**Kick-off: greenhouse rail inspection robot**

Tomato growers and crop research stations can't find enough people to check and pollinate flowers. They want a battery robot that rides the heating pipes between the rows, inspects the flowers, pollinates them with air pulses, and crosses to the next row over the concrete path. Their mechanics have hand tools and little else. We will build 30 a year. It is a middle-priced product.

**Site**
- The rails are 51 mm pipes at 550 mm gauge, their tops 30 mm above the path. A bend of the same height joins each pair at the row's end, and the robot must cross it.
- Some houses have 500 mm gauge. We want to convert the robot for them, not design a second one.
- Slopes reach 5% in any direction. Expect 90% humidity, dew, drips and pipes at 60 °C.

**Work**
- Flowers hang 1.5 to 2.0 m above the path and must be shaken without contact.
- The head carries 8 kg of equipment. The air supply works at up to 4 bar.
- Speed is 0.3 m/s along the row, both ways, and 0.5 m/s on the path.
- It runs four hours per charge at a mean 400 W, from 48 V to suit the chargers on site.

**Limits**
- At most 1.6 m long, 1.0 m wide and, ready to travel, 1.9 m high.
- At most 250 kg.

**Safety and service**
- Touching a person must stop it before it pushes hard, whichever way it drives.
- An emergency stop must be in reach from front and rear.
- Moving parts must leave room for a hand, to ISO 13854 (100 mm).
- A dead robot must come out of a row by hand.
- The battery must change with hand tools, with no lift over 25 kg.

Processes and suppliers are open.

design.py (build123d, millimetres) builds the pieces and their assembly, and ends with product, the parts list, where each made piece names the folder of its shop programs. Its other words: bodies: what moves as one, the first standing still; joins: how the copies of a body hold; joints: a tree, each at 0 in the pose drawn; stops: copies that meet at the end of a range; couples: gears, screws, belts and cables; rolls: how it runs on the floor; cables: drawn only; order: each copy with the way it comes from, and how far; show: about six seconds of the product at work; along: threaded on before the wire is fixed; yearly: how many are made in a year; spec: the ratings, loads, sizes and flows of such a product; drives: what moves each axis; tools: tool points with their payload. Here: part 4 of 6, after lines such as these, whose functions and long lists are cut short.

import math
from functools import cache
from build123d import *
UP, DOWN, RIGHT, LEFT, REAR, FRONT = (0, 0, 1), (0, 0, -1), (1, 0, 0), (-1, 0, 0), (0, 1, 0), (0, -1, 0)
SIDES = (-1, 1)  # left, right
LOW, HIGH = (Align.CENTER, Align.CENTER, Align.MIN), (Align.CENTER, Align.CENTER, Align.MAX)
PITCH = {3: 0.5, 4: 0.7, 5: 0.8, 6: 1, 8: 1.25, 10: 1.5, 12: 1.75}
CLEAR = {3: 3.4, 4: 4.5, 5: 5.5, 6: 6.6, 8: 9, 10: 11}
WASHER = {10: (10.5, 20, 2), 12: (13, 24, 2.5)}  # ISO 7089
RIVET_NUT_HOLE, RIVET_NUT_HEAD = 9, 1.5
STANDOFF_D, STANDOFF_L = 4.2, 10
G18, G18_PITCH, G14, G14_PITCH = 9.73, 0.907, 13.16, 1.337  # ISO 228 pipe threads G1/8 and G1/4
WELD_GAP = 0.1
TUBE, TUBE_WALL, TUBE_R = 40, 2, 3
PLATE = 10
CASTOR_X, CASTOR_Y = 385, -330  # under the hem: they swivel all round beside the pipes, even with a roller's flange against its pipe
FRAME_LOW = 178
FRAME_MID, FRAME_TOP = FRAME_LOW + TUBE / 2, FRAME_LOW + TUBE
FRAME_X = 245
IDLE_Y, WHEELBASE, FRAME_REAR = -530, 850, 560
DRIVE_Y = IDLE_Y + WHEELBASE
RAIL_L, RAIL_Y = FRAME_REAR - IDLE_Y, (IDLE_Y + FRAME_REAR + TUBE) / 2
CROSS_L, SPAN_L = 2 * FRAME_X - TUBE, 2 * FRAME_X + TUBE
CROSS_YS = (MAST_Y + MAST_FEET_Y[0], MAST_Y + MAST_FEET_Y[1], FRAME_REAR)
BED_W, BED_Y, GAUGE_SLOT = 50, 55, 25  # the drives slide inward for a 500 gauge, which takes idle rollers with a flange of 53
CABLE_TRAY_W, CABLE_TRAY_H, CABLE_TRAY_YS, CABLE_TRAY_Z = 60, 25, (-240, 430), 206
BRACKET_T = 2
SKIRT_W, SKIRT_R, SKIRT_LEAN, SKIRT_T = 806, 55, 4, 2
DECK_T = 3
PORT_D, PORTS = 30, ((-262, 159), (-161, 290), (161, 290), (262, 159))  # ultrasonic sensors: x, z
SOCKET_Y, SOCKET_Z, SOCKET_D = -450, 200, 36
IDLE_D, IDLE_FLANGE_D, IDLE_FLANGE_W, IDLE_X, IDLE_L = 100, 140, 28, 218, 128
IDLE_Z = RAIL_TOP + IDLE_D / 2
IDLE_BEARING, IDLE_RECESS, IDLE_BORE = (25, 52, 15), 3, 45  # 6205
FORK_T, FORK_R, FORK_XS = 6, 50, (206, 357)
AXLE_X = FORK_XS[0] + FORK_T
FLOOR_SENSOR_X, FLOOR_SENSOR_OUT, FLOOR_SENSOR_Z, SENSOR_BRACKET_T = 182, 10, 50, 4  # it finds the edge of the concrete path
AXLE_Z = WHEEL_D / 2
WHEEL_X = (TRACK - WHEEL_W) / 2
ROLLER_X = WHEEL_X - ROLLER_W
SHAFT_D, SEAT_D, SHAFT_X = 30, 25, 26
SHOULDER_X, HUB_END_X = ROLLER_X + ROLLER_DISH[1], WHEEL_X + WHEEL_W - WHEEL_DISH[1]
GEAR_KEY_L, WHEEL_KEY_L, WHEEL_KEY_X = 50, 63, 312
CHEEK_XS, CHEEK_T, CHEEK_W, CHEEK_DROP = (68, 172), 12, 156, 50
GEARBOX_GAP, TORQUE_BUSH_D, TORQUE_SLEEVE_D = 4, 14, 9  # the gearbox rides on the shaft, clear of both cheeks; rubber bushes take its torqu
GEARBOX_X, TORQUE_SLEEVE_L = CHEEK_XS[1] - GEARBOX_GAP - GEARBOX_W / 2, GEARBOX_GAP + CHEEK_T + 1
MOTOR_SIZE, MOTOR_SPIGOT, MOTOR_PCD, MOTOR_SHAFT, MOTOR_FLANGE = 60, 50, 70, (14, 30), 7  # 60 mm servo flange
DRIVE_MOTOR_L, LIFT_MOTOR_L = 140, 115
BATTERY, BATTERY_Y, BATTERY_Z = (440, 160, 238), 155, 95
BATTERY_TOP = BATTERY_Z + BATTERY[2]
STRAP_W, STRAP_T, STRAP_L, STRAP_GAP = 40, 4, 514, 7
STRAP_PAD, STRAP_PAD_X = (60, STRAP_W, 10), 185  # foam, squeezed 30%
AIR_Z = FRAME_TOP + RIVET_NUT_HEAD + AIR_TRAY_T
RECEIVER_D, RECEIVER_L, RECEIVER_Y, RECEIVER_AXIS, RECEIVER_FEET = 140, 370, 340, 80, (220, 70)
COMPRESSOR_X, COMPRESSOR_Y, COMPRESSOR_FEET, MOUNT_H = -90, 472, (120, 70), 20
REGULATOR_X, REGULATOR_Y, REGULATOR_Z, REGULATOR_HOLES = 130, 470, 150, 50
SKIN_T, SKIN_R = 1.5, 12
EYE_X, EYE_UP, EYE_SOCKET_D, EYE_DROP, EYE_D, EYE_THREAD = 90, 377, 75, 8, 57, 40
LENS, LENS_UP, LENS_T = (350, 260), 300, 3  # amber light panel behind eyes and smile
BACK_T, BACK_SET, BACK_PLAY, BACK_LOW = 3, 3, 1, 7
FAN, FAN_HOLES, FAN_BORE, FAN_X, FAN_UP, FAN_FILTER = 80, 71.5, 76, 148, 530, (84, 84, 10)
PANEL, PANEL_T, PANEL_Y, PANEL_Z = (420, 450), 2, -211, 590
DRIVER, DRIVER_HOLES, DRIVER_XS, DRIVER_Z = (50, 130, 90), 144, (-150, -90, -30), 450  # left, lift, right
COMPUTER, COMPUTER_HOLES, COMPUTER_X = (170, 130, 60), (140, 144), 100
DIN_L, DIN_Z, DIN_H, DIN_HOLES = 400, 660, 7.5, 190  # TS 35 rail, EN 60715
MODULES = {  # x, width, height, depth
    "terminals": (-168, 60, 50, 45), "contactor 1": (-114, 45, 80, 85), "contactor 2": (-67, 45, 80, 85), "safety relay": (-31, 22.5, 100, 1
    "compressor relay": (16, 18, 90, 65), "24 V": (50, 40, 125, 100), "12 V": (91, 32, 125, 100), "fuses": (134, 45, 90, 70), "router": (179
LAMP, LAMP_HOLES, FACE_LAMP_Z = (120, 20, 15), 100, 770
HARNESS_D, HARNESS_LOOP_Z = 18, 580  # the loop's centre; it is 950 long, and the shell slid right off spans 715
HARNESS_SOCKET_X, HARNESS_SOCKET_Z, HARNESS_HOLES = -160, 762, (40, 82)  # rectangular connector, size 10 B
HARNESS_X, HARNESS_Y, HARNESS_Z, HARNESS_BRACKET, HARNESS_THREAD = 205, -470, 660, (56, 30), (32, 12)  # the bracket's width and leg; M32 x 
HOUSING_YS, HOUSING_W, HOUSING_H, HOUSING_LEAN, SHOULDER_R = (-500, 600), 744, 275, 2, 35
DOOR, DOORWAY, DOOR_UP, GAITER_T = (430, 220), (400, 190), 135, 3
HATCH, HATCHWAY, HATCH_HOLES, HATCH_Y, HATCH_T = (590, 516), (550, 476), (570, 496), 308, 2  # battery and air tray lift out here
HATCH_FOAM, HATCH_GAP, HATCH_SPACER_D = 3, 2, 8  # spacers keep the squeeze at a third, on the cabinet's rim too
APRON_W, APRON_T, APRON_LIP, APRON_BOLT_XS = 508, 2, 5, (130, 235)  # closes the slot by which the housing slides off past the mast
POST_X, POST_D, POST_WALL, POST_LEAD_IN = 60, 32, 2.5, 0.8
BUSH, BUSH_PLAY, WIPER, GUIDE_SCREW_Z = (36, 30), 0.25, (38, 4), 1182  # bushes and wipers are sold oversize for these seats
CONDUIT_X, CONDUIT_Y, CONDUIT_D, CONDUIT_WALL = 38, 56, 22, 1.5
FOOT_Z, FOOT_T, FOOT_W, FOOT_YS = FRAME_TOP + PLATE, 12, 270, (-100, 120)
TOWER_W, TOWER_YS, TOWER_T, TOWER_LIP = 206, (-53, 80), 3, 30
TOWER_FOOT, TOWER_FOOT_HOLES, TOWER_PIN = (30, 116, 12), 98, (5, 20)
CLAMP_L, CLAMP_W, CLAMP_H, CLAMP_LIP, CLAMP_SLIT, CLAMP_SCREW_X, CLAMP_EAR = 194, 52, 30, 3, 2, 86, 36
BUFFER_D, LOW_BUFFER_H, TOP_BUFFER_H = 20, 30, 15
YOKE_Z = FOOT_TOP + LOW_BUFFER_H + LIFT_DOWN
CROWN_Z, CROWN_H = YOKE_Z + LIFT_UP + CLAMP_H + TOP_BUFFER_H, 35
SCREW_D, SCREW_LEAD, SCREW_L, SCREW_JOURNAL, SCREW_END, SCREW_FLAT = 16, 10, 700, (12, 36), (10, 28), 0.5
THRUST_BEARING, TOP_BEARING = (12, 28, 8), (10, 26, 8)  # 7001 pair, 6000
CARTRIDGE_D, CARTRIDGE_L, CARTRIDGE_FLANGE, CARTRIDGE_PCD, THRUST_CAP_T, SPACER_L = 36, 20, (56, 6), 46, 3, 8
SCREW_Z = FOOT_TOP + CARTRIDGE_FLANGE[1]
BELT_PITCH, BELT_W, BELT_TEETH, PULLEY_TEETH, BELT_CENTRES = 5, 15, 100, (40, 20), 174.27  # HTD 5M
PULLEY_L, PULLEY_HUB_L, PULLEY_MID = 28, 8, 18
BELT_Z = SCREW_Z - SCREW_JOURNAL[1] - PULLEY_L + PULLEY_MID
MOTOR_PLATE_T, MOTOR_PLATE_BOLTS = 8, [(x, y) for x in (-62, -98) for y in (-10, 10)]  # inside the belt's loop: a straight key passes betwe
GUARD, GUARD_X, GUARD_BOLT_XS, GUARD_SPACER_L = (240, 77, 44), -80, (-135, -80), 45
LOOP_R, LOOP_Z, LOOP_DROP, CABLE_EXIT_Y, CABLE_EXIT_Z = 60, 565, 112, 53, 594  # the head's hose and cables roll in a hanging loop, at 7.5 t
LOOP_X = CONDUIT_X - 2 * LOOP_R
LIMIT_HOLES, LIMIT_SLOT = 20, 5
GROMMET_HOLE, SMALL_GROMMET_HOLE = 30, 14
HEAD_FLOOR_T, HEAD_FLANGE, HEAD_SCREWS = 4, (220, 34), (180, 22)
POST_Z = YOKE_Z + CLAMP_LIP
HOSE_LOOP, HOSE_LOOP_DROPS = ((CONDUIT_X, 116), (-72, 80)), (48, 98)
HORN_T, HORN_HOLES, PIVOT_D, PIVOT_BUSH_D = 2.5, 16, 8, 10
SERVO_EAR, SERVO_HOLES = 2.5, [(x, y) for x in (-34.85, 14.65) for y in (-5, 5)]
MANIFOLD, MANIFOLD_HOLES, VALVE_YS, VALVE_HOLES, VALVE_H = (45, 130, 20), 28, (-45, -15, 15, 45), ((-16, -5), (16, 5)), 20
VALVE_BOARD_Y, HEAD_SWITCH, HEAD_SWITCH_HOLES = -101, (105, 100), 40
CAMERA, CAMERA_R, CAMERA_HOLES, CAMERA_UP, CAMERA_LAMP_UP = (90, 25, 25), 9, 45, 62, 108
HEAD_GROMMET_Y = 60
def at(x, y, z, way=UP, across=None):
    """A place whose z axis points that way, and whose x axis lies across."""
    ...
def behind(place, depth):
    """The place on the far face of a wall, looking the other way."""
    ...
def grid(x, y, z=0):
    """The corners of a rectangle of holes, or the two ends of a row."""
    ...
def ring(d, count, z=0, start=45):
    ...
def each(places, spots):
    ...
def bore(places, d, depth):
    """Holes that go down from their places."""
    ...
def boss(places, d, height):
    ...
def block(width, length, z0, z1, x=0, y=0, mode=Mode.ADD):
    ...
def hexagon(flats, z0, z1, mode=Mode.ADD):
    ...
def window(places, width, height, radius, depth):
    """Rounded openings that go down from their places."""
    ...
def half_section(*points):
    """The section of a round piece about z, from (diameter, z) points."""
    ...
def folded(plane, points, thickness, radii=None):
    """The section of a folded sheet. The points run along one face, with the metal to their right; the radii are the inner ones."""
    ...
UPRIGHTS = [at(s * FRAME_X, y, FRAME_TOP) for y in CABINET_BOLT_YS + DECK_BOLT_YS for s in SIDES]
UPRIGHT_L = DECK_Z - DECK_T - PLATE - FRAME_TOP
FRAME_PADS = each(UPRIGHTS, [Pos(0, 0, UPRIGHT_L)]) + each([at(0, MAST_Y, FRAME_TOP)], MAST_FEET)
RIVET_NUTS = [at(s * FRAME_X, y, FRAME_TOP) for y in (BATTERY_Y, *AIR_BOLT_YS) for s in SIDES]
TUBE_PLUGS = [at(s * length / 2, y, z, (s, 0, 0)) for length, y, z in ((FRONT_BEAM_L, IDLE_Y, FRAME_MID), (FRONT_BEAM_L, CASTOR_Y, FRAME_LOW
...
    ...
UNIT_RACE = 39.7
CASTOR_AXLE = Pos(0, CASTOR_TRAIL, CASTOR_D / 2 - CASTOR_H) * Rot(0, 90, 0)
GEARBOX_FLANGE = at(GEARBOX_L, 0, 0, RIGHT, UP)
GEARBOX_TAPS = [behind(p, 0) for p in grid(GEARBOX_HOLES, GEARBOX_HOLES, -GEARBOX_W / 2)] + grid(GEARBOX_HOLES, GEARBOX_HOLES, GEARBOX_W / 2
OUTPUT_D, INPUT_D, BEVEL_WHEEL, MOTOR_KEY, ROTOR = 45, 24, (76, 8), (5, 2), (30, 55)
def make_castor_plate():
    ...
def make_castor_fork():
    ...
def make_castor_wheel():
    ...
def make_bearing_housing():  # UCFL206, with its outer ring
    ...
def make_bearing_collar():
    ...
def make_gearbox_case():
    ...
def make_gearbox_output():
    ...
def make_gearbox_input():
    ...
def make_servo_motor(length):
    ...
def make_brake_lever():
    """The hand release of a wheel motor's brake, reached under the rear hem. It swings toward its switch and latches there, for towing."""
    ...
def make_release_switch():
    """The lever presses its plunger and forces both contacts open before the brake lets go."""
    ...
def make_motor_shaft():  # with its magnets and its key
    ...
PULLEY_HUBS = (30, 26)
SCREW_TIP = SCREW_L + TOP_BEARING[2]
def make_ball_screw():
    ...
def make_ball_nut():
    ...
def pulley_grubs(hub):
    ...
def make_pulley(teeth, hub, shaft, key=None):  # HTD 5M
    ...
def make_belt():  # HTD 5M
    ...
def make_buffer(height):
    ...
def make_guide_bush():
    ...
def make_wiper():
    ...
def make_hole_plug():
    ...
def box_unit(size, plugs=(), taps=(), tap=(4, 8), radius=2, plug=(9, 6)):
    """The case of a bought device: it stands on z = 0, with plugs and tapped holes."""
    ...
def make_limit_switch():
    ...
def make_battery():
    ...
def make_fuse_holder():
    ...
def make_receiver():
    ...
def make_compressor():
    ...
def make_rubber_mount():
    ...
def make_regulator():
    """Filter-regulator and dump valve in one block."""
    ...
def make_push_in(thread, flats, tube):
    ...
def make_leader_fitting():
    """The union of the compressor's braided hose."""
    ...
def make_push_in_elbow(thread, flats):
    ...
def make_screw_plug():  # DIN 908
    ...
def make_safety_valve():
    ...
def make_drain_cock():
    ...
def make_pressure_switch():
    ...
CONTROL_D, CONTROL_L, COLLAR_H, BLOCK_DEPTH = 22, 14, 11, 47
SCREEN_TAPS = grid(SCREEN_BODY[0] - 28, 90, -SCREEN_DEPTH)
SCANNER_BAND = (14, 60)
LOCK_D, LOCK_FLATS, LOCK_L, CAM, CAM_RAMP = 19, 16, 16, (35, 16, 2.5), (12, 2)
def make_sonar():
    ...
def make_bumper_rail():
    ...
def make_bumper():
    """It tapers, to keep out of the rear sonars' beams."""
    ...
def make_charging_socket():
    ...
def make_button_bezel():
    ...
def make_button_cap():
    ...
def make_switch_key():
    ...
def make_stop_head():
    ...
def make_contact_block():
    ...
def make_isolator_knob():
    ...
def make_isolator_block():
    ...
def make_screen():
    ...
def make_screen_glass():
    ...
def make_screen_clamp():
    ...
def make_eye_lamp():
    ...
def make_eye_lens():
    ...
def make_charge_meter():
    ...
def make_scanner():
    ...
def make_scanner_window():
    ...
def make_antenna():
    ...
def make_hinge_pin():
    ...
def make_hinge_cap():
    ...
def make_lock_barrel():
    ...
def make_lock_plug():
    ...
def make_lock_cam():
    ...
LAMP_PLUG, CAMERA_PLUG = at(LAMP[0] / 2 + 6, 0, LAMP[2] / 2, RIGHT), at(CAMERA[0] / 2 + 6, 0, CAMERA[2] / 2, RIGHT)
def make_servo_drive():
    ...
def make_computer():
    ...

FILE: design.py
def make_din_rail():  # TS 35, EN 60715
    with BuildPart() as rail:
        extrude(folded(Plane.YZ, [(17.5, DIN_H - 1), (13.5, DIN_H - 1), (13.5, 0), (-13.5, 0), (-13.5, DIN_H - 1), (-17.5, DIN_H - 1)], 1, [0.5] * 4), amount=DIN_L / 2, both=True)
        bore([Pos(k * DIN_HOLES, 0, 1) for k in (-1, 0, 1)], CLEAR[4], 1)
    return rail.part


def make_module(name):
    """A case with two rows of terminals, which snaps on the rail."""
    width, height, depth = MODULES[name][1:]
    with BuildPart() as module:
        block(width, height, 0, depth)
        block(width, height - 36, depth, depth + 5)
        with BuildSketch(Plane.YZ):
            for s in SIDES:
                Polygon(*[(s * y, z) for y, z in ((17.5, 0), (17.5, -1), (16.9, -1), (17.5, -4), (18.7, -4), (18.7, 0))][::s], align=None)
        extrude(amount=width / 2, both=True)
    return module.part


CONNECTOR_SOCKET, CONNECTOR_HOOD_H, CONNECTOR_INSERT, CONNECTOR_PIN = (43, 69, 52), 57, (34, 56, 14), (5, 2)
CONNECTOR_PINS = [at(0, s * CONNECTOR_SOCKET[1] / 2, CONNECTOR_SOCKET[2] + 8, (0, s, 0)) for s in SIDES]
CONNECTOR_GLAND = (28, 22)
SOCKET_OUTLET = at(0, CONNECTOR_SOCKET[1] / 2 + CONNECTOR_GLAND[1], 20, REAR)
HOOD_OUTLET = Pos(0, 0, CONNECTOR_SOCKET[2] + CONNECTOR_HOOD_H + CONNECTOR_GLAND[1])


def make_harness_socket():
    """A housing on a flange, with the lever that locks the hood by its pins."""
    (width, length, height), (pin_d, cheek_t) = CONNECTOR_SOCKET, CONNECTOR_PIN
    with BuildPart() as socket:
        add(box_unit([pitch + 12 for pitch in HARNESS_HOLES] + [3], radius=5))
        add(box_unit(CONNECTOR_SOCKET, [SOCKET_OUTLET], radius=4, plug=CONNECTOR_GLAND))
        for s in SIDES:
            block(width, cheek_t, height - 16, height + 14, x=width / 2 - 8, y=s * (length + cheek_t) / 2)
        block(8, length, height + 2, height + 14, x=width - 12)
        bore(each(CONNECTOR_PINS, [Pos(0, 0, cheek_t)]), pin_d, cheek_t)
        window([Pos(0, 0, height)], *CONNECTOR_INSERT[:2], 2, CONNECTOR_INSERT[2])
        bore([SOCKET_OUTLET], HARNESS_D, CONNECTOR_GLAND[1])
        bore(grid(*HARNESS_HOLES, 3), CLEAR[4], 3)
    return socket.part


def make_harness_plug():
    (width, length, height), (insert_w, insert_l, deep) = CONNECTOR_SOCKET, CONNECTOR_INSERT
    with BuildPart() as plug:
        with BuildSketch(Plane.XY.offset(height)):
            RectangleRounded(width, length, 4)
        extrude(amount=CONNECTOR_HOOD_H)
        chamfer(plug.edges().group_by(Axis.Z)[-1], 3)
        with BuildSketch(Plane.XY.offset(height)):
            RectangleRounded(insert_w - 0.4, insert_l - 0.4, 2)
        extrude(amount=1 - deep)
        boss(CONNECTOR_PINS, *CONNECTOR_PIN)
        boss([behind(HOOD_OUTLET, 0)], *CONNECTOR_GLAND)
        bore([HOOD_OUTLET], HARNESS_D, CONNECTOR_GLAND[1])
    return plug.part


def make_harness_gland():
    d, length = HARNESS_THREAD
    with BuildPart() as gland:
        revolve(half_section((0, -length), (d, -length), (d, 0), (d + 2, 0), (d + 2, 18), (d - 6, 24), (0, 24)), Axis.Z)
        hexagon(d + 4, 0, 8)
        Hole(HARNESS_D / 2)
    return gland.part


def make_fan():
    with BuildPart() as fan:
        add(box_unit((FAN, FAN, 25), radius=4))
        Hole(38.2)
        boss([Pos()], 35, 23)
        with PolarLocations(27, 4, 45):
            Box(26, 4, 3, align=LOW)
        with Locations((0, 0, 14)):
            with PolarLocations(26, 7):
                Box(20, 20, 1.2, rotation=(35, 0, 0))
        with BuildSketch(Plane.XY.offset(25)):  # finger guard
            for radius in (34, 26, 18, 10):
                Circle(radius)
                Circle(radius - 1.6, mode=Mode.SUBTRACT)
            Rectangle(FAN, 1.6)
            Rectangle(1.6, FAN)
        extrude(amount=1.6)
        bore(grid(FAN_HOLES, FAN_HOLES, 25), 4, 25)
    return fan.part


def make_fan_filter():
    height = FAN_FILTER[2]
    with BuildPart() as grille:
        add(box_unit(FAN_FILTER, radius=5))
        bore([at(0, 0, 0, DOWN)], FAN_BORE, height - 2)  # the mat lies here
        with BuildSketch(Plane.XY.offset(height)):
            with GridLocations(0, 8, 1, 7):
                SlotOverall(FAN - 24, 5)
        extrude(amount=-2, mode=Mode.SUBTRACT)
        with Locations(*grid(FAN_HOLES, FAN_HOLES, height)):
            CounterBoreHole(CLEAR[4] / 2, 4.2, height - 3)
    return grille.part


def make_lamp():
    with BuildPart() as lamp:
        add(box_unit(LAMP, [LAMP_PLUG], grid(LAMP_HOLES, 0), (3, 6)))
        with Locations((0, 0, LAMP[2])):
            with GridLocations(18, 0, 6, 1):
                CounterSinkHole(2, 6, 4, 90)
    return lamp.part


def make_camera():
    with BuildPart() as camera:
        add(box_unit(CAMERA, [CAMERA_PLUG], grid(CAMERA_HOLES, 0), (3, 6), radius=CAMERA_R))
        bore([Pos(x, 0, CAMERA[2]) for x in (-30, -10, 20, 33)], 9, 2)  # stereo pair, projector and colour lens
    return camera.part


# Bought: in the head but for the probe's tip

VALVE_OUTLET, VALVE_PLUG = at(30, 0, VALVE_H / 2, RIGHT), Pos(0, 0, VALVE_H + 34)
SERVO_PLUG, PROBE_PLUG = at(10.1, 0, -22.7, RIGHT), at(0, 0, -22, DOWN)
HEAD_SWITCH_SIZE = (84, 50, 26)
HEAD_SWITCH_PLUGS = [Pos(x, 0, HEAD_SWITCH_SIZE[2] + 6) for x in (-30, -10, 10, 30)]


def make_air_valve():
    with BuildPart() as valve:
        add(box_unit((42, 20, VALVE_H), [VALVE_OUTLET], plug=(12, 9)))
        add(box_unit((22, 20, VALVE_H + 28), [VALVE_PLUG]))
        bore([Pos(x, y, VALVE_H) for x, y in VALVE_HOLES], CLEAR[3], VALVE_H)
        bore([at(0, 0, 0, DOWN)], VALVE_PORT_D, VALVE_H / 2 + 2)
        bore([VALVE_OUTLET], 3, 30)
        bore([VALVE_OUTLET], 6, 9)
    return valve.part


def make_tilt_servo():
    with BuildPart() as case:
        block(40.4, 20, -26.7, 10, x=-10.1)
        fillet(case.edges().filter_by(Axis.Z), 1)
        block(54.5, 20, 0, SERVO_EAR, x=-10.1)
        boss([Pos(0, 0, 10)], 13, 1.6)
        bore([Pos(x, y, SERVO_EAR) for x, y in SERVO_HOLES], CLEAR[3], SERVO_EAR)
        bore([Pos(0, 0, 11.6)], 6, 4)
    return case.part


def make_servo_spline():
    with BuildPart() as spline:
        with BuildSketch(Plane.XY.offset(7.7)):
            Circle(5.9 / 2)
        extrude(amount=3.9)
        with BuildSketch(Plane.XY.offset(11.6)):
            RegularPolygon(5.9 / 2, 25)
        extrude(amount=3.8)
    return spline.part


def make_servo_horn():
    with BuildPart() as horn:
        revolve(half_section((0, 0), (22, 0), (22, HORN_T), (9, HORN_T), (9, 6.4), (0, 6.4)), Axis.Z)
        bore(grid(HORN_HOLES, 0, HORN_T), CLEAR[3], HORN_T)
        with BuildSketch(Plane.XY.offset(3.1)):
            RegularPolygon(5.9 / 2, 25)
        extrude(amount=4, mode=Mode.SUBTRACT)
    return horn.part


def make_pivot_bush():
    with BuildPart() as bush:
        revolve(half_section((PIVOT_D + 0.06, 1), (15, 1), (15, 0), (PIVOT_BUSH_D, 0), (PIVOT_BUSH_D, -3.7), (PIVOT_BUSH_D - 0.6, -4.5), (PIVOT_D + 0.06, -4.5)), Axis.Z)
    return bush.part


def make_head_switch():
    return box_unit(HEAD_SWITCH_SIZE, HEAD_SWITCH_PLUGS, grid(HEAD_SWITCH_HOLES, 0), plug=(13, 6))


def make_probe():
    with BuildPart() as probe:
        revolve(half_section((0, -22), (12, -22), (12, 0), (17, 0), (17, 3), (12, 3), (12, 13), (10, 14), (0, 14)), Axis.Z)
    return probe.part

# Further places of the assembly
SIDE_RAILS = [at(s * FRAME_X, RAIL_Y, FRAME_MID, UP, REAR) for s in SIDES]
CABLE_TRAYS = [at(s * (SPAN_L / 2 + WELD_GAP + CABLE_TRAY_W / 2), sum(CABLE_TRAY_YS) / 2, CABLE_TRAY_Z) for s in SIDES]
CASTOR_WHEELS = each(CASTORS, [CASTOR_AXLE])
MOUNTS = each([AIR_TRAY], MOUNT_BOLTS)
COMPRESSOR_SCREWS = each([COMPRESSOR], grid(*COMPRESSOR_FEET, 3))
REGULATOR_NUTS = each(each([AIR_TRAY], REGULATOR_BOLTS), [Pos(0, 0, BRACKET_T)])
SONAR_NUTS, FLOOR_SENSOR_NUTS = [behind(p, SKIRT_T) for p in SONARS], [behind(p, SENSOR_BRACKET_T) for p in FLOOR_SENSORS]
DECK_NUTS, BACK_SCREWS = [behind(DECK * p, DECK_T) for p in BACK_BOLTS], each([DECK * Pos(0, 0, BACK_T)], BACK_BOLTS)
HOUSING_TOP_NUTS = [behind(p, SKIN_T) for p in HATCH_SPACERS + each([APRON_PLACE], APRON_BOLTS)]
SCREEN_PLACE = CABINET * DESK
SCREEN_SCREWS = [behind(SCREEN_PLACE * p, BRACKET_T) for p in SCREEN_TAPS]
BUTTONS, BLOCKS = CONTROLS[:3] + CONTROLS[4:5], CONTROLS + STOPS[1:]
ANTENNA = HOUSING * ANTENNA_SEAT
SCREW_PLACE, TOP_BEARING_PLACE = mast(0, 0, SCREW_Z), mast(0, 0, TOP_BEARING_Z)
PULLEYS = [mast(0, 0, BELT_Z - PULLEY_MID), mast(-BELT_CENTRES, 0, BELT_Z + PULLEY_MID, DOWN, FRONT)]
PULLEY_GRUBS = [pulley * seat * Pos(0, 0, 6 - (hub - shaft) / 2) for pulley, hub, shaft in zip(PULLEYS, PULLEY_HUBS, (SCREW_END[0] - 2 * SCREW_FLAT, MOTOR_SHAFT[0]))
                for seat in pulley_grubs(hub)]
LIFT_MOTOR_SCREWS = each([LIFT_MOTOR], MOTOR_BOLTS)
POSTS = [mast(s * POST_X, 0, POST_Z) for s in SIDES]
WIPERS = each(GUIDES, [Pos(0, 0, GUIDE_L - WIPER[1])])
LIMIT_SWITCHES, LIMIT_SCREWS, TOWER_GROMMETS = (each([FOOT], seats) for seats in (LIMIT_SEATS, LIMIT_BOLTS, TOWER_EXITS))
CABLE_GRIPS = [mast(LOOP_X, CONDUIT_Y, LOOP_Z), mast(CONDUIT_X, CONDUIT_Y, YOKE_Z, DOWN, LEFT), HEAD_CLAMP * Pos(CONDUIT_X, CONDUIT_Y, CLAMP_H)]
HOSE_GROMMETS = [behind(HEAD_PLACE * Pos(x, y, 0), 0) for x, y in HOSE_LOOP]
HEAD_GROMMET = CAP_PLACE * Pos(0, HEAD_GROMMET_Y, 0)

if __name__ == "__main__":
    assembly = Compound(children=[
        at(0, IDLE_Y, FRAME_MID) * make_front_beam(),  # Front beam-1
        *[p * make_side_rail() for p in SIDE_RAILS],  # Side rail
        *[at(0, y, FRAME_MID) * make_cross_tube() for y in CROSS_YS],  # Cross tube
        at(0, CASTOR_Y, FRAME_LOW - TUBE / 2) * make_castor_beam(),  # Castor beam-1
        *[p * at(0, 0, UPRIGHT_L / 2, FRONT, UP) * make_upright() for p in UPRIGHTS],  # Upright
        *[p * make_frame_pad() for p in FRAME_PADS],  # Frame pad
        *[p * make_castor_post() for p in CASTOR_POSTS],  # Castor post
        *[p * make_castor_pad() for p in CASTOR_PADS],  # Castor pad
        *[at(0, DRIVE_Y + s * BED_Y, FRAME_LOW - PLATE) * make_drive_bed() for s in SIDES],  # Drive bed
        *[p * make_inner_fork() for p in upright_plates(FORK_XS[0], IDLE_Y, IDLE_Z, FORK_T)],  # Inner fork
        *[p * make_outer_fork() for p in upright_plates(FORK_XS[1], IDLE_Y, IDLE_Z, FORK_T)],  # Outer fork
        *[p * make_floor_sensor_bracket() for p in SENSOR_BRACKETS],  # Floor sensor bracket
        at(0, FRAME_REAR, FRAME_MID, RIGHT) * make_tow_lug(),  # Tow lug-1
        RAIL_CAMERA_KNEE * make_rail_camera_bracket(),  # Rail camera bracket-1
        *[p * make_cable_tray() for p in CABLE_TRAYS],  # Cable tray
        at(0, BATTERY_Y, BATTERY_Z) * make_battery_tray(),  # Battery tray-1
        *[p * make_rivet_nut() for p in RIVET_NUTS],  # Rivet nut
        *[p * make_tube_plug() for p in TUBE_PLUGS],  # Tube plug

        *[p * make_idle_roller() for p in idle(IDLE_X)],  # Idle roller
        *[p * make_idle_core() for p in idle(IDLE_X)],  # Idle core
        *[p * make_idle_axle() for p in idle(AXLE_X)],  # Idle axle
        *[p * make_inner_ring(IDLE_BEARING) for p in IDLE_BEARINGS],  # Roller bearing inner
        *[p * make_outer_ring(IDLE_BEARING) for p in IDLE_BEARINGS],  # Roller bearing outer
        *[p * make_circlip(IDLE_BEARING[0]) for p in IDLE_CIRCLIPS],  # Roller circlip
        *[p * make_axle_block() for p in idle(FORK_XS[1] + FORK_T)],  # Axle block
        *[p * make_cap_screw(6, 16) for p in AXLE_BLOCK_SCREWS],  # Axle block screw
        *[p * make_button_screw(10, 25) for p in idle(FORK_XS[0], -1)],  # Axle screw
        *[p * make_castor_plate() for p in CASTORS],  # Castor plate
        *[p * make_castor_fork() for p in CASTORS],  # Castor fork
        *[p * make_castor_wheel() for p in CASTOR_WHEELS],  # Castor wheel
        *[p * make_cap_screw(8, 12) for p in CASTOR_SCREWS],  # Castor screw

        *[p * make_drive_top() for p in DRIVE_TOPS],  # Drive top
        *[p * make_inner_cheek() for p in upright_plates(CHEEK_XS[0], DRIVE_Y, AXLE_Z, CHEEK_T)],  # Inner cheek
        *[p * make_outer_cheek() for p in upright_plates(CHEEK_XS[1], DRIVE_Y, AXLE_Z, CHEEK_T)],  # Outer cheek
        *[p * make_gearbox_case() for p in axle(GEARBOX_X)],  # Gearbox case
        *[p * make_gearbox_output() for p in axle(GEARBOX_X)],  # Gearbox output
        *[p * GEARBOX_FLANGE * make_gearbox_input() for p in axle(GEARBOX_X)],  # Gearbox input
        *[p * make_ring(TORQUE_SLEEVE_D, TORQUE_BUSH_D, CHEEK_T) for p in TORQUE_BUSHES],  # Torque bush
        *[p * make_ring(6.2, TORQUE_SLEEVE_D, TORQUE_SLEEVE_L) for p in TORQUE_SLEEVES],  # Torque sleeve
        *[p * make_cap_screw(6, 30) for p in GEARBOX_SCREWS],  # Gearbox screw
        *[p * make_servo_motor(DRIVE_MOTOR_L) for p in DRIVE_MOTORS],  # Drive motor
        *[p * make_motor_shaft() for p in DRIVE_MOTORS],  # Drive rotor
        *[p * make_brake_lever() for p in DRIVE_MOTORS],  # Brake lever
        *[p * make_release_switch() for p in DRIVE_MOTORS],  # Release switch
        *[p * make_cap_screw(5, 16) for p in DRIVE_MOTOR_SCREWS],  # Drive motor screw
        *[p * make_drive_shaft() for p in axle(SHAFT_X)],  # Drive shaft
        *[p * make_key(GEAR_KEY_L) for p in GEAR_KEYS],  # Gearbox key
        *[p * make_key(WHEEL_KEY_L) for p in WHEEL_KEYS],  # Wheel key
        *[p * make_bearing_housing() for p in BEARING_UNITS],  # Flange bearing housing
        *[p * make_bearing_collar() for p in BEARING_UNITS],  # Flange bearing inner
        *[p * make_set_screw(6, 6) for p in UNIT_GRUBS],  # Bearing set screw
        *[p * make_ring(*WASHER[12]) for p in UNIT_WASHERS],  # Bearing washer
        *[p * make_cap_screw(12, 30) for p in UNIT_SCREWS],  # Bearing screw
        *[p * make_roller_core() for p in axle(WHEEL_X, -1)],  # Roller core
        *[p * make_roller_tyre() for p in axle(ROLLER_X + 1)],  # Roller tyre
        *[p * make_wheel_centre() for p in axle(WHEEL_X)],  # Wheel centre
        *[p * make_floor_tyre() for p in axle(WHEEL_X)],  # Floor tyre
        *[p * make_end_washer() for p in axle(HUB_END_X)],  # End washer
        *[p * make_cap_screw(10, 25) for p in END_SCREWS],  # End screw
        *[p * make_ring(*WASHER[10]) for p in DRIVE_WASHERS],  # Drive washer
        *[p * make_hex_screw(10, 25) for p in DRIVE_SCREWS],  # Drive screw

        at(0, BATTERY_Y, BATTERY_Z) * make_battery(),  # Battery-1
        *[at(s * STRAP_PAD_X, BATTERY_Y, BATTERY_TOP + (STRAP_GAP - STRAP_PAD[2]) / 2) * make_battery_pad() for s in SIDES],  # Battery pad
        at(0, BATTERY_Y, FRAME_TOP + RIVET_NUT_HEAD) * make_battery_strap(),  # Battery strap-1
        *[p * make_cap_screw(6, 20) for p in STRAP_SCREWS + AIR_TRAY_SCREWS],  # Frame screw
        FUSE * make_fuse_holder(),  # Main fuse-1
        *[p * make_button_screw(4, 10) for p in FUSE_SCREWS],  # Fuse screw
        AIR_TRAY * make_air_tray(),  # Air tray-1
        at(0, RECEIVER_Y, AIR_Z) * make_receiver(),  # Air receiver-1
        RECEIVER_BOSSES[0] * make_leader_fitting(),  # Leader fitting-1
        RECEIVER_BOSSES[3] * make_push_in(G14, 17, 8),  # Receiver fitting-1
        *[p * make_button_screw(6, 10) for p in RECEIVER_SCREWS],  # Receiver screw
        DRAIN_ELBOW * make_push_in_elbow(G14, 17),  # Drain elbow-1
        RECEIVER_BOSSES[1] * make_safety_valve(),  # Safety valve-1
        RECEIVER_BOSSES[2] * make_pressure_switch(),  # Pressure switch-1
        *[p * make_rubber_mount() for p in MOUNTS],  # Rubber mount
        COMPRESSOR * make_compressor(),  # Compressor-1
        *[p * make_button_screw(6, 8) for p in MOUNT_SCREWS + COMPRESSOR_SCREWS],  # Mount screw
        at(REGULATOR_X, REGULATOR_Y, AIR_Z) * make_regulator_bracket(),  # Regulator bracket-1
        *[p * make_clinch_nut(4) for p in REGULATOR_NUTS],  # Bracket nut
        REGULATOR * make_regulator(),  # Regulator-1
        *[p * make_button_screw(4, 8) for p in REGULATOR_SCREWS],  # Regulator screw

        SKIRT * make_front_skirt(),  # Front skirt-1
        SKIRT * make_rear_skirt(),  # Rear skirt-1
        DECK * make_deck(),  # Deck-1
        *[DECK * p * make_grommet(GROMMET_HOLE, DECK_T) for p in DECK_CABLE_HOLES],  # Deck grommet
        *[p * make_clinch_nut(5) for p in DECK_NUTS],  # Deck nut
        *[p * make_button_screw(8, 16) for p in DECK_SCREWS],  # Deck screw
        *[p * make_shell_guide() for p in SHELL_GUIDES],  # Shell guide
        *[p * make_button_screw(8, 20) for p in CABINET_SCREWS],  # Guide screw
        *[p * make_sonar() for p in SONARS],  # Ultrasonic sensor
        *[p * make_ring(PORT_D + 0.2, PORT_D + 11, 1) for p in SONARS],  # Sensor washer
        *[p * make_nut(PORT_D, 36, 5) for p in SONAR_NUTS],  # Sensor nut
        *[p * make_sonar() for p in FLOOR_SENSORS],  # Floor sensor
        *[p * make_ring(PORT_D + 0.2, PORT_D + 11, 1) for p in FLOOR_SENSORS],  # Floor sensor washer
        *[p * make_nut(PORT_D, 36, 5) for p in FLOOR_SENSOR_NUTS],  # Floor sensor nut
        BUMPER_PLACE * make_bumper_rail(),  # Bumper rail-1
        BUMPER_PLACE * make_bumper(),  # Bumper-1
        *[p * make_button_screw(5, 10) for p in BUMPER_SCREWS],  # Bumper screw
        DRAIN_COCK * make_drain_cock(),  # Drain cock-1
        behind(DRAIN_COCK, SKIRT_T) * make_nut(G14, 17, 5),  # Drain nut-1
        SOCKET * make_charging_socket(),  # Charging socket-1
        behind(SOCKET, SKIRT_T) * make_nut(SOCKET_D, 44, 6),  # Socket nut-1

        CABINET * make_cabinet_face(),  # Cabinet face-1
        CABINET * make_left_cabinet_side(),  # Left cabinet side-1

        CABINET * make_right_cabinet_side(),  # Right cabinet side-1
        RIM_PLACE * make_cabinet_rim(),  # Cabinet rim-1
        RIM_PLACE * make_cabinet_gasket(),  # Cabinet gasket-1
        BACK_PLACE * make_cabinet_back(),  # Cabinet back-1
        *[p * make_back_gusset() for p in GUSSETS],  # Back gusset
        *[p * make_button_screw(5, 10) for p in BACK_SCREWS],  # Back screw
        *[BACK_PLACE * p * make_grommet(GROMMET_HOLE, BACK_T) for p in GLAND_SEATS],  # Back grommet
        *[p * make_well_wall() for p in WELLS],  # Well wall
        *[p * make_well_floor() for p in WELLS],  # Well floor
        *[p * make_panel_lug() for p in LUGS],  # Panel lug
        *[p * make_clinch_nut(4) for p in COVER_NUTS],  # Cover nut
        *[p * make_ring(4.3, HATCH_SPACER_D, HATCH_GAP) for p in COVER_SPACERS],  # Cover spacer
        *[p * make_button_screw(4, 10) for p in COVER_SCREWS],  # Cover screw
        FAN_PLACE * make_fan(),  # Fan-1
        BACK_PLACE * FAN_SEAT * make_fan_filter(),  # Fan filter-1
        *[p * make_button_screw(4, 12) for p in FAN_SCREWS],  # Fan screw
        LENS_SEAT * make_face_lens(),  # Face lens-1
        *[p * make_eye_lamp() for p in EYES],  # Eye lamp
        *[p * make_eye_lens() for p in EYES],  # Eye glass
        *[behind(p, LENS_T) * make_nut(EYE_THREAD, 46, 5) for p in EYES],  # Eye nut
        METER * make_charge_meter(),  # Charge meter-1
        SCREEN_PLACE * make_screen(),  # Touch screen-1
        SCREEN_PLACE * make_screen_glass(),  # Screen glass-1
        *[SCREEN_PLACE * turn * make_screen_clamp() for turn in HALVES],  # Screen clamp
        *[p * make_button_screw(4, 8) for p in SCREEN_SCREWS],  # Screen screw
        *[p * make_button_bezel() for p in BUTTONS],  # Button bezel
        *[p * make_button_cap() for p in BUTTONS[::3]],  # Green button
        *[p * make_button_cap() for p in BUTTONS[1:3]],  # White button
        CONTROLS[3] * make_button_bezel(),  # Key switch-1
        CONTROLS[3] * make_switch_key(),  # Key switch lock-1
        *[p * make_button_bezel() for p in STOPS],  # Stop collar
        *[p * make_stop_head() for p in STOPS],  # Stop button
        *[p * make_contact_block() for p in BUTTONS],  # Button contacts
        CONTROLS[3] * make_contact_block(),  # Key switch contacts-1
        *[p * make_contact_block() for p in STOPS],  # Stop contacts
        SCANNER * make_scanner(),  # Laser scanner-1
        SCANNER * Pos(0, 0, SCANNER_BAND[0]) * make_scanner_window(),  # Scanner window-1
        CABINET * SCANNER_SEAT * make_scanner_gasket(),  # Scanner gasket-1
        *[p * make_button_screw(4, 10) for p in SCANNER_SCREWS],  # Scanner screw
        CABINET * make_harness_bracket(),  # Harness bracket-1
        HARNESS_GLAND * make_harness_gland(),  # Harness gland-1
        CABINET * HARNESS_SEAT * make_nut(HARNESS_THREAD[0], 41, 7),  # Harness nut-1

        PANEL_PLACE * make_electronics_plate(),  # Electronics plate-1
        *[p * make_button_screw(5, 10) for p in PANEL_SCREWS],  # Plate screw
        *[p * make_grommet(GROMMET_HOLE, PANEL_T) for p in PANEL_GROMMETS],  # Plate grommet
        *[p * make_clinch_nut(4) for p in GEAR_NUTS],  # Device nut
        *[p * make_servo_drive() for p in DRIVERS],  # Servo drive
        on_panel(COMPUTER_X, DRIVER_Z) * make_computer(),  # Computer-1
        CONNECTOR * make_harness_socket(),  # Harness socket-1
        CONNECTOR * make_harness_plug(),  # Harness plug-1
        on_panel(0, DIN_Z) * make_din_rail(),  # DIN rail-1
        *[p * make_button_screw(4, 8) for p in GEAR_SCREWS],  # Device screw
        ON_RAIL["terminals"] * make_module("terminals"),  # Terminal block-1
        *[ON_RAIL[name] * make_module(name) for name in ("contactor 1", "contactor 2")],  # Contactor
        ON_RAIL["safety relay"] * make_module("safety relay"),  # Safety relay-1
        ON_RAIL["speed monitor"] * make_module("speed monitor"),  # Speed monitor-1
        ON_RAIL["compressor relay"] * make_module("compressor relay"),  # Compressor relay-1
        ON_RAIL["24 V"] * make_module("24 V"),  # Converter 24 V-1
        ON_RAIL["12 V"] * make_module("12 V"),  # Converter 12 V-1
        ON_RAIL["fuses"] * make_module("fuses"),  # Fuse block-1
        ON_RAIL["router"] * make_module("router"),  # Router-1
        CHASSIS_BOARD * make_chassis_board(),  # Chassis board-1
        VALVE_BOARD * make_valve_board(),  # Valve board-1
        *[p * make_ring(3, STANDOFF_D, STANDOFF_L) for p in STANDOFFS],  # Standoff
        *[p * make_button_screw(3, 6) for p in BOARD_SCREWS],  # Board screw

        HOUSING * make_housing_top(),  # Housing top-1
        HOUSING * make_left_housing_side(),  # Left housing side-1
        HOUSING * make_right_housing_side(),  # Right housing side-1
        *[p * make_clinch_nut(5) for p in HOUSING_NUTS],  # Housing nut
        *[p * make_button_screw(5, 8) for p in HOUSING_SCREWS],  # Housing screw
        ISOLATOR * make_isolator_knob(),  # Isolator knob-1
        ISOLATOR * make_isolator_block(),  # Isolator contacts-1
        ANTENNA * make_antenna(),  # Antenna-1
        behind(ANTENNA, SKIN_T) * make_nut(12, 18, 6),  # Antenna nut-1
        HOUSING * Pos(0, 0, HOUSING_H) * make_tower_gaiter(),  # Tower gaiter-1
        APRON_PLACE * make_apron_seal(),  # Apron seal-1
        APRON_PLACE * Pos(0, 0, GAITER_T) * make_apron(),  # Apron-1
        *[APRON_PLACE * p * Pos(0, 0, GAITER_T + APRON_T) * make_button_screw(4, 10) for p in APRON_BOLTS],  # Apron screw
        HOUSING * DOORWAY_SEAT * make_door_gasket(),  # Door gasket-1
        DOOR_PLACE * make_service_door(),  # Service door-1
        KEEPER_PLACE * make_door_keeper(),  # Door keeper-1
        *[p * make_hinge_pin() for p in HINGES],  # Hinge pin
        *[p * make_hinge_cap() for p in HINGES],  # Hinge cap
        LOCK * make_lock_barrel(),  # Lock barrel-1
        LOCK * make_lock_plug(),  # Lock plug-1
        LOCK * make_lock_cam(),  # Lock cam-1
        behind(LOCK, SKIN_T) * make_nut(LOCK_D, 22, 3),  # Lock nut-1
        *[p * make_clinch_nut(4) for p in HOUSING_TOP_NUTS],  # Hatch nut
        HOUSING * HATCH_SEAT * make_hatch_gasket(),  # Hatch gasket-1
        *[p * make_ring(4.3, HATCH_SPACER_D, HATCH_GAP) for p in HATCH_SPACERS],  # Hatch spacer
        HOUSING * HATCH_SEAT * Pos(0, 0, HATCH_GAP) * make_hatch(),  # Hatch-1
        *[p * Pos(0, 0, HATCH_GAP + HATCH_T) * make_button_screw(4, 8) for p in HATCH_SPACERS],  # Hatch screw

        FOOT * make_mast_foot(),  # Mast foot-1
        *[p * make_cap_screw(8, 20) for p in FOOT_SCREWS],  # Foot screw
        SCREW_PLACE * make_thrust_cartridge(),  # Thrust cartridge-1
        *[p * make_inner_ring(THRUST_BEARING) for p in THRUST_BEARINGS],  # Thrust bearing inner
        *[p * make_outer_ring(THRUST_BEARING) for p in THRUST_BEARINGS],  # Thrust bearing outer
        SCREW_PLACE * make_thrust_cap(),  # Thrust cap-1
        *[p * make_cap_screw(4, 20) for p in CARTRIDGE_SCREWS],  # Cartridge screw
        SCREW_PLACE * make_ball_screw(),  # Ball screw-1
        YOKE * make_ball_nut(),  # Ball nut-1
        mast(0, 0, SPACER_Z) * make_ring(SCREW_JOURNAL[0] + 0.1, 16, SPACER_L),  # Screw spacer-1
        mast(0, 0, SPACER_Z, DOWN) * make_nut(SCREW_JOURNAL[0], 18, 6),  # Screw lock nut-1
        TOP_BEARING_PLACE * make_inner_ring(TOP_BEARING),  # Top bearing inner-1
        TOP_BEARING_PLACE * make_outer_ring(TOP_BEARING),  # Top bearing outer-1
        SCREW_PLACE * Pos(0, 0, SCREW_TIP) * make_circlip(TOP_BEARING[0]),  # Top circlip-1
        PULLEYS[0] * make_pulley(PULLEY_TEETH[0], PULLEY_HUBS[0], SCREW_END[0]),  # Screw pulley-1
        PULLEYS[1] * make_pulley(PULLEY_TEETH[1], PULLEY_HUBS[1], MOTOR_SHAFT[0], MOTOR_KEY),  # Motor pulley-1
        *[p * make_set_screw(5, 6) for p in PULLEY_GRUBS],  # Pulley set screw
        mast(0, 0, BELT_Z) * make_belt(),  # Timing belt-1
        mast(0, 0, FOOT_Z) * make_motor_plate(),  # Motor plate-1
        *[p * make_cap_screw(6, 16) for p in MOTOR_PLATE_SCREWS],  # Motor plate screw
        *[p * make_guard_spacer() for p in GUARD_SPACERS],  # Guard spacer
        mast(GUARD_X, 0, FOOT_Z - MOTOR_PLATE_T - GUARD_SPACER_L) * make_belt_guard(),  # Belt guard-1
        *[p * Pos(0, 0, GUARD_SPACER_L + SKIN_T) * make_button_screw(5, 8) for p in GUARD_SPACERS],  # Guard screw
        LIFT_MOTOR * make_servo_motor(LIFT_MOTOR_L),  # Lift motor-1
        LIFT_MOTOR * make_motor_shaft(),  # Lift rotor-1
        *[p * make_cap_screw(5, 12) for p in LIFT_MOTOR_SCREWS],  # Lift motor screw
        *[p * make_buffer(LOW_BUFFER_H) for p in LOW_BUFFERS],  # Lower buffer
        *[p * make_buffer(TOP_BUFFER_H) for p in TOP_BUFFERS],  # Upper buffer
        YOKE * make_yoke(),  # Yoke-1
        *[p * make_cap_screw(5, 20) for p in NUT_SCREWS],  # Ball nut screw
        *[p * make_post() for p in POSTS],  # Post
        mast(CONDUIT_X, CONDUIT_Y, POST_Z) * make_conduit(),  # Conduit-1
        *[p * make_cap_screw(6, 45) for p in CLAMP_SCREWS],  # Clamp screw
        *[p * make_set_screw(5, 6) for p in CONDUIT_GRUBS],  # Conduit set screw
        FOOT * make_tower(),  # Tower-1
        *[FOOT * p * make_tower_foot() for p in TOWER_FEET],  # Tower foot
        *[p * make_cap_screw(6, 20) for p in TOWER_SCREWS],  # Tower screw
        *[FOOT * p * Pos(0, 0, -TOWER_PIN[1] / 2) * make_spring_pin() for p in TOWER_FEET],  # Tower pin
        *[p * make_clinch_nut(4) for p in TOWER_NUTS],  # Tower nut
        FOOT * make_tower_cover(),  # Tower cover-1
        *[p * make_button_screw(4, 8) for p in TOWER_COVER_SCREWS],  # Tower cover screw
        *[p * make_limit_switch() for p in LIMIT_SWITCHES],  # Limit switch
        *[p * make_button_screw(3, 8) for p in LIMIT_SCREWS],  # Limit screw
        mast(0, CONDUIT_Y, LOOP_Z) * make_loop_bracket(),  # Loop bracket-1
        *[p * make_loop_guide() for p in LOOP_GUIDES],  # Loop guide
        *[p * make_grommet(GROMMET_HOLE, TOWER_T) for p in TOWER_GROMMETS],  # Tower grommet
        *[p * make_cable_grip() for p in CABLE_GRIPS],  # Cable grip
        CROWN * make_crown(),  # Crown-1
        *[p * make_button_screw(6, 12) for p in CROWN_SCREWS],  # Crown screw
        CROWN * Pos(0, 0, CROWN_H) * make_hole_plug(),  # Bearing cap-1
        *[p * make_guide_tube() for p in GUIDES],  # Guide tube
        TIE_PLACES[0] * make_upper_tie(),  # Upper tie-1
        TIE_PLACES[1] * make_lower_tie(),  # Lower tie-1
        *[p * make_button_screw(4, 12) for p in TIE_SCREWS],  # Tie screw
        *[p * make_guide_bush() for p in BUSHES],  # Guide bush
        *[p * make_wiper() for p in WIPERS],  # Wiper
        *[p * make_set_screw(4, 4) for p in GUIDE_GRUBS],  # Bush set screw

        HEAD_PLACE * make_head_floor(),  # Head floor-1
        HEAD_CLAMP * make_head_clamp(),  # Head clamp-1
        *[p * make_button_screw(6, 16) for p in HEAD_CLAMP_SCREWS],  # Head floor screw
        *[p * make_clinch_nut(4) for p in FLOOR_NUTS + CRADLE_NUTS + HOOD_NUTS + STAND_NUTS],  # Head nut
        *[p * make_grommet(SMALL_GROMMET_HOLE, HEAD_FLOOR_T) for p in HOSE_GROMMETS],  # Hose grommet
        MANIFOLD_PLACE * make_manifold(),  # Manifold-1
        *[p * make_cap_screw(5, 30) for p in MANIFOLD_SCREWS],  # Manifold screw
        MANIFOLD_ENDS[0] * make_screw_plug(),  # Manifold plug-1
        MANIFOLD_ENDS[1] * make_push_in_elbow(G18, 13),  # Manifold elbow-1
        *[p * make_air_valve() for p in VALVES],  # Air valve
        *[p * make_cap_screw(3, 25) for p in VALVE_SCREWS],  # Valve screw
        *[p * make_nozzle_cradle() for p in PIVOTS],  # Nozzle cradle
        *[p * make_button_screw(4, 10) for p in CRADLE_SCREWS],  # Cradle screw
        *[p * make_pivot_bush() for p in PIVOT_BUSHES],  # Pivot bush
        *[p * make_nozzle_bar() for p in PIVOTS],  # Nozzle bar
        *[p * make_nozzle() for p in NOZZLES],  # Nozzle
        *[p * make_push_in(G18, 13, 6) for p in BAR_FITTINGS],  # Nozzle fitting
        *[p * make_shoulder_screw() for p in PIVOT_SCREWS],  # Pivot screw
        *[p * make_servo_horn() for p in HORNS],  # Servo horn
        *[p * make_button_screw(3, 8) for p in HORN_SCREWS],  # Horn screw
        *[p * make_tilt_servo() for p in SERVOS],  # Tilt servo
        *[p * make_servo_spline() for p in SERVOS],  # Servo spline
        *[p * make_button_screw(3, 6) for p in SERVO_SCREWS],  # Servo screw
        HEAD_SWITCH_PLACE * make_head_switch(),  # Head switch-1
        *[p * make_button_screw(4, 8) for p in HEAD_SWITCH_SCREWS],  # Head switch screw
        PROBE_PLACE * make_probe(),  # Climate probe-1
        behind(PROBE_PLACE, HEAD_FLOOR_T) * make_nut(12, 18, 6),  # Probe nut-1
        HEAD_PLACE * make_lower_hood(),  # Lower hood-1
        *[p * make_lower_hood_end() for p in HEAD_HALVES],  # Lower hood end
        HEAD_GROMMET * make_grommet(GROMMET_HOLE, SKIN_T),  # Hood grommet-1
        *[p * make_camera_stand() for p in CAP_HALVES],  # Camera stand
        *[p * make_camera() for p in CAMERAS],  # Camera
        *[p * make_button_screw(3, 6) for p in CAMERA_SCREWS],  # Camera screw
        *[p * make_camera_collar() for p in CAMERA_COLLARS],  # Camera collar
        *[p * make_lamp() for p in LAMPS],  # Lamp
        *[p * make_button_screw(3, 6) for p in LAMP_SCREWS],  # Lamp screw
        CAP_PLACE * make_upper_hood(),  # Upper hood-1
        *[p * make_upper_hood_end() for p in CAP_HALVES],  # Upper hood end
        *[p * make_camera_window() for p in WINDOWS],  # Camera window
        *[p * make_button_screw(4, 10) for p in HOOD_SCREWS + STAND_SCREWS + CAP_SCREWS],  # Hood screw
    ])


# Pieces

STEEL, SHEET, ALU, ALU_SHEET = "mild steel S235", "steel DC01", "aluminium 6061-T6", "aluminium 5052-H32"
BLUE_GREY, HEAD_GREY, SKIRT_GREY, FRAME_GREY, ANODISED, CREAM = "#7f88a3 paint", "#8b909c paint", "#74706e paint", "#38353a paint", "#17181b anodised aluminium", "#e6d3a3 plastic"
MADE = {
    (STEEL, FRAME_GREY): ["Front beam", "Side rail", "Cross tube", "Castor beam", "Upright", "Frame pad", "Castor post", "Castor pad", "Drive bed", "Inner fork", "Outer fork",
                          "Axle block", "Tow lug", "Drive top", "Inner cheek", "Outer cheek", "Battery strap", "Mast foot", "Motor plate"],
    (SHEET, FRAME_GREY): ["Floor sensor bracket", "Rail camera bracket", "Cable tray", "Battery tray"],
    (SHEET, SKIRT_GREY): ["Front skirt", "Rear skirt", "Deck"],
    (SHEET, BLUE_GREY): ["Cabinet face", "Left cabinet side", "Right cabinet side", "Cabinet rim", "Well wall", "Well floor", "Harness bracket",
                         "Housing top", "Left housing side", "Right housing side", "Service door", "Door keeper"],
    (STEEL, "zinc steel"): ["End washer", "Thrust cap", "Shell guide"],
    ("galvanised steel DX51D", "zinc steel"): ["Electronics plate", "Regulator bracket", "Belt guard", "Nozzle cradle", "Camera stand"],
    ("steel C45", "zinc steel"): ["Idle axle", "Drive shaft", "Thrust cartridge"],
    (ALU, "aluminium"): ["Idle core", "Roller core", "Wheel centre", "Yoke", "Head clamp", "Manifold", "Nozzle bar"],
    (ALU, ANODISED): ["Crown", "Guide tube", "Upper tie", "Lower tie", "Post", "Conduit"],
    (ALU, FRAME_GREY): ["Tower foot"],
    (ALU_SHEET, "aluminium"): ["Air tray"],
    (ALU_SHEET, BLUE_GREY): ["Cabinet back", "Back gusset", "Panel lug", "Apron", "Hatch"],
    (ALU_SHEET, FRAME_GREY): ["Tower", "Tower cover", "Loop guide", "Loop bracket", "Head floor"],
    (ALU_SHEET, HEAD_GREY): ["Lower hood", "Lower hood end", "Upper hood", "Upper hood end"],
    ("TPU", CREAM): ["Idle roller", "Roller tyre", "Floor tyre"],  # cast polyurethane of 95 Shore A
    ("brass C360", "brass"): ["Nozzle"],
    ("acrylic", "#f5a81c plastic"): ["Face lens"],
    ("acrylic", "clear"): ["Camera window"],
    ("rubber EPDM", "black rubber"): ["Tower gaiter", "Apron seal"],
    ("foam", "black rubber"): ["Battery pad", "Cabinet gasket", "Scanner gasket", "Door gasket", "Hatch gasket", "Camera collar"],
    ("FR4", "green plastic"): ["Chassis board", "Valve board"],
}
STANDARD = {  # screws, nuts and washers are zinc plated; the bearings have two seals and are greased for life
    "ISO4762 M3x25": ["Valve screw"], "ISO4762 M4x20": ["Cartridge screw"], "ISO4762 M5x12": ["Lift motor screw"], "ISO4762 M5x16": ["Drive motor screw"],
    "ISO4762 M5x20": ["Ball nut screw"], "ISO4762 M5x30": ["Manifold screw"], "ISO4762 M6x16": ["Axle block screw", "Motor plate screw"],
    "ISO4762 M6x20": ["Tower screw", "Frame screw"], "ISO4762 M6x30": ["Gearbox screw"], "ISO4762 M6x45": ["Clamp screw"], "ISO4762 M8x12": ["Castor screw"], "ISO4762 M8x20": ["Foot screw"],
    "ISO4762 M10x25": ["End screw"], "ISO4762 M12x30": ["Bearing screw"], "ISO4017 M10x25": ["Drive screw"],
    "ISO7380 M3x6": ["Board screw", "Servo screw", "Camera screw", "Lamp screw"], "ISO7380 M3x8": ["Limit screw", "Horn screw"],
    "ISO7380 M4x8": ["Regulator screw", "Screen screw", "Device screw", "Tower cover screw", "Hatch screw", "Head switch screw"],
    "ISO7380 M4x10": ["Fuse screw", "Cover screw", "Scanner screw", "Apron screw", "Cradle screw", "Hood screw"], "ISO7380 M4x12": ["Fan screw", "Tie screw"],
    "ISO7380 M5x8": ["Housing screw", "Guard screw"], "ISO7380 M5x10": ["Bumper screw", "Back screw", "Plate screw"],
    "ISO7380 M6x8": ["Mount screw"], "ISO7380 M6x10": ["Receiver screw"], "ISO7380 M6x12": ["Crown screw"],
    "ISO7380 M6x16": ["Head floor screw"], "ISO7380 M8x16": ["Deck screw"], "ISO7380 M8x20": ["Guide screw"], "ISO7380 M10x25": ["Axle screw"],
    "ISO4026 M4x4": ["Bush set screw"], "ISO4026 M5x6": ["Pulley set screw", "Conduit set screw"], "ISO4026 M6x6": ["Bearing set screw"],
    "ISO7089 M10": ["Drive washer"], "ISO7089 M12": ["Bearing washer"], "ISO4035 M12x1": ["Screw lock nut", "Antenna nut", "Probe nut"],
    "CLINCH M4": ["Bracket nut", "Cover nut", "Device nut", "Hatch nut", "Tower nut", "Head nut"], "CLINCH M5": ["Deck nut", "Housing nut"], "STANDOFF M3x10": ["Standoff"],
    "BEARING 6205": ["Roller bearing inner", "Roller bearing outer"], "BEARING 6000": ["Top bearing inner", "Top bearing outer"],
}


def point(place, distance=0):
    """A place's origin, or the point at a distance along its z axis."""
    return [round(v, 3) for v in (place * Pos(0, 0, distance)).position]


def threads(male, d, places, length, pitch=None):
    """Threads that go down from their places."""
    return [{"male": male, "d": d, "pitch": pitch or PITCH[d], "from": point(p), "to": point(p, -length)} for p in places]


def stud(d, length, pitch=None):
    return threads(True, d, [Pos()], length, pitch)


def taps(d, spots, depth):
    """Tapped holes in the underside of a bought device."""
    return threads(False, d, [behind(p, 0) for p in spots], depth)


def nut_thread(d, height, pitch):
    return threads(False, d, [Pos(0, 0, height)], height, pitch)


def unit(name, **parts):
    """A bought unit; each part has its material, finish, grams and threads."""
    return {part.replace("_", " "): {"bought": name, **dict(zip(("material", "finish", "grams", "threads"), data))} for part, data in parts.items()}


BLACK, GREY, ZINC, BRIGHT = "black plastic", "grey plastic", "zinc steel", "bright steel"
BARREL, RING_NUT = stud(CONTROL_D, CONTROL_L, 1.5), threads(False, CONTROL_D, [Pos(0, 0, -SKIN_T)], 8, 1.5)
CONTACTS = ("PA6", GREY, 32, RING_NUT)
SPRUNG = ("Roller circlip", "Top circlip", "Timing belt")
BOUGHT = {
    **unit("blind rivet nut M6, flat head, sheet 0.5-3, steel", Rivet_nut=(ZINC, ZINC, 4.3, threads(False, 6, [Pos(0, 0, -7.5)], 6.5))),
    **unit("ribbed plug for square tube 40 x 40 x 2", Tube_plug=("LDPE", BLACK, 9)),
    **unit("external circlip DIN 471 25 x 1.2", Roller_circlip=("spring steel", "blackened steel", 1.9)),
    **unit("external circlip DIN 471 10 x 1", Top_circlip=("spring steel", "blackened steel", 0.4)),
    **unit("parallel key DIN 6885 A 8 x 7 x 50", Gearbox_key=("steel C45", BRIGHT, 21)),
    **unit("parallel key DIN 6885 A 8 x 7 x 63", Wheel_key=("steel C45", BRIGHT, 27)),
    **unit("swivel castor for 100 kg, polyurethane wheel 75 x 25 on a ball bearing, riveted axle, plate 77 x 67",
           Castor_plate=(ZINC, ZINC, 153), Castor_fork=(ZINC, ZINC, 194), Castor_wheel=("rubber", GREY, 110)),

    **unit("two-bolt flange bearing UCFL206, sealed", Flange_bearing_housing=("cast iron", "green paint", 790),
           Flange_bearing_inner=("bearing steel 100Cr6", BRIGHT, 140, threads(False, 6, each(UNIT_GRUB_SEATS, [Pos(0, 0, UNIT_RACE / 2)]), (UNIT_RACE - SHAFT_D) / 2))),
    **unit("right-angle planetary gearbox 30:1, size 90, keyed hollow shaft 30, lip seals, 110 N m", Gearbox_output=("steel", BRIGHT, 650), Gearbox_input=("steel", BRIGHT, 350),
           Gearbox_case=("aluminium", "aluminium", 2900, threads(False, 6, GEARBOX_TAPS, 14) + threads(False, 5, each([GEARBOX_FLANGE], ring(MOTOR_PCD, 4)), 12))),
    **unit("rubber-metal bush 6.2 x 14 x 12, inner sleeve 17 long", Torque_bush=("rubber NR", "black rubber", 1.3), Torque_sleeve=(ZINC, ZINC, 4.5)),
    **unit("brushless servo motor 48 V 400 W, 1.27 N m, 3000 rpm, 24 V brake with latching hand release and its switch of two positive break contacts, 2500-line encoder, IP65",
           Drive_motor=("aluminium", "black paint", 1550), Drive_rotor=("steel", BRIGHT, 350), Brake_lever=("steel", "#d81e2c paint", 60), Release_switch=("PBT", "#e0b020 plastic", 25)),
    **unit("brushless servo motor 48 V 200 W, 0.64 N m, 3000 rpm, 24 V brake, multi-turn absolute encoder", Lift_motor=("aluminium", "black paint", 1050), Lift_rotor=("steel", BRIGHT, 350)),
    **unit("ball screw and nut 16 x 10, thread 700 long, 10.8 kN, ends machined to order",
           Ball_screw=("bearing steel", BRIGHT, 1080, threads(True, 12, [Pos(0, 0, -22)], 14, 1)), Ball_nut=("bearing steel", "grey steel", 241)),
    **unit("angular contact ball bearing 7001, 12 x 28 x 8, sealed", Thrust_bearing_inner=("bearing steel", BRIGHT, 7), Thrust_bearing_outer=("bearing steel", BRIGHT, 14)),
    **unit("spacer sleeve 12 x 16 x 8, ground", Screw_spacer=("steel", BRIGHT, 5.4)),
    **unit("timing pulley HTD 5M, 40 teeth, 15 mm belt, bore 10", Screw_pulley=("aluminium 6061", "aluminium", 170, threads(False, 5, pulley_grubs(PULLEY_HUBS[0]), 10))),
    **unit("timing pulley HTD 5M, 20 teeth, 15 mm belt, bore 14, keyway", Motor_pulley=("aluminium 6061", "aluminium", 34, threads(False, 5, pulley_grubs(PULLEY_HUBS[1]), 6))),
    **unit("timing belt round-tooth 5 mm, 15 wide, endless, 500 long, 100 teeth", Timing_belt=("rubber", "black rubber", 25)),
    **unit("hexagon spacer M5 x 45, male-female, 8 across flats", Guard_spacer=(ZINC, ZINC, 19, stud(5, 6) + threads(False, 5, [Pos(0, 0, GUARD_SPACER_L)], 10))),
    **unit("spacer washer 4.3 x 8 x 2, stainless", Hatch_spacer=("stainless steel", BRIGHT, 0.6)),
    **unit("spacer washer 4.3 x 8 x 2, zinc plated", Cover_spacer=(ZINC, ZINC, 0.6)),
    **unit("slotted spring pin ISO 8752 5 x 20", Tower_pin=("spring steel", "blackened steel", 1.9)),
    **unit("rubber stop buffer 20 x 30, stud M6 x 10", Lower_buffer=("rubber", "black rubber", 18, stud(6, 10))),
    **unit("rubber stop buffer 20 x 15, stud M6 x 10", Upper_buffer=("rubber", "black rubber", 12, stud(6, 10))),
    **unit("plain polymer bush 32 x 36 x 30, dry running", Guide_bush=("acetal (POM)", "#e8e0c0 plastic", 9)),
    **unit("rod wiper 32 x 38 x 4 in a steel case", Wiper=("rubber NBR", "grey steel", 5)),
    **unit("rubber blanking plug for a 26 mm bore", Bearing_cap=("rubber NBR", "black rubber", 1.9)),
    **unit("inductive limit switch 24 V, PNP, normally closed, range 4 mm on any metal", Limit_switch=("PBT", "#e0b020 plastic", 25, taps(3, grid(LIMIT_HOLES, 0), 7))),
    **unit("rubber grommet for a 30 mm hole, 3 mm panel", Tower_grommet=("rubber EPDM", "black rubber", 2.4)),
    **unit("rubber grommet for a 30 mm hole, 1.5 mm panel", Hood_grommet=("rubber EPDM", "black rubber", 2)),
    **unit("split rubber grommet for a 30 mm hole, 3 mm panel", Deck_grommet=("rubber EPDM", "black rubber", 2.4)),
    **unit("split membrane grommet for a 30 mm hole, 3 mm panel, IP54", Back_grommet=("rubber EPDM", "black rubber", 3)),
    **unit("split rubber grommet for a 30 mm hole, 2 mm panel", Plate_grommet=("rubber EPDM", "black rubber", 2.1)),
    **unit("rubber grommet for a 14 mm hole, 4 mm panel", Hose_grommet=("rubber EPDM", "black rubber", 1)),
    **unit("slit rubber cable grip for a 19 mm bore, lines of 8, 6 and 6 mm", Cable_grip=("rubber EPDM", "black rubber", 3)),
    **unit("lithium iron phosphate battery 48 V 50 Ah, at most 24.5 kg, with protection board, thermistor, fused charge port, CAN and a port for its display", Battery=("steel", "#23262b paint", 24500)),
    **unit("bolt-in fuse 60 A 80 V DC in a covered holder", Main_fuse=("PA6", BLACK, 120)),
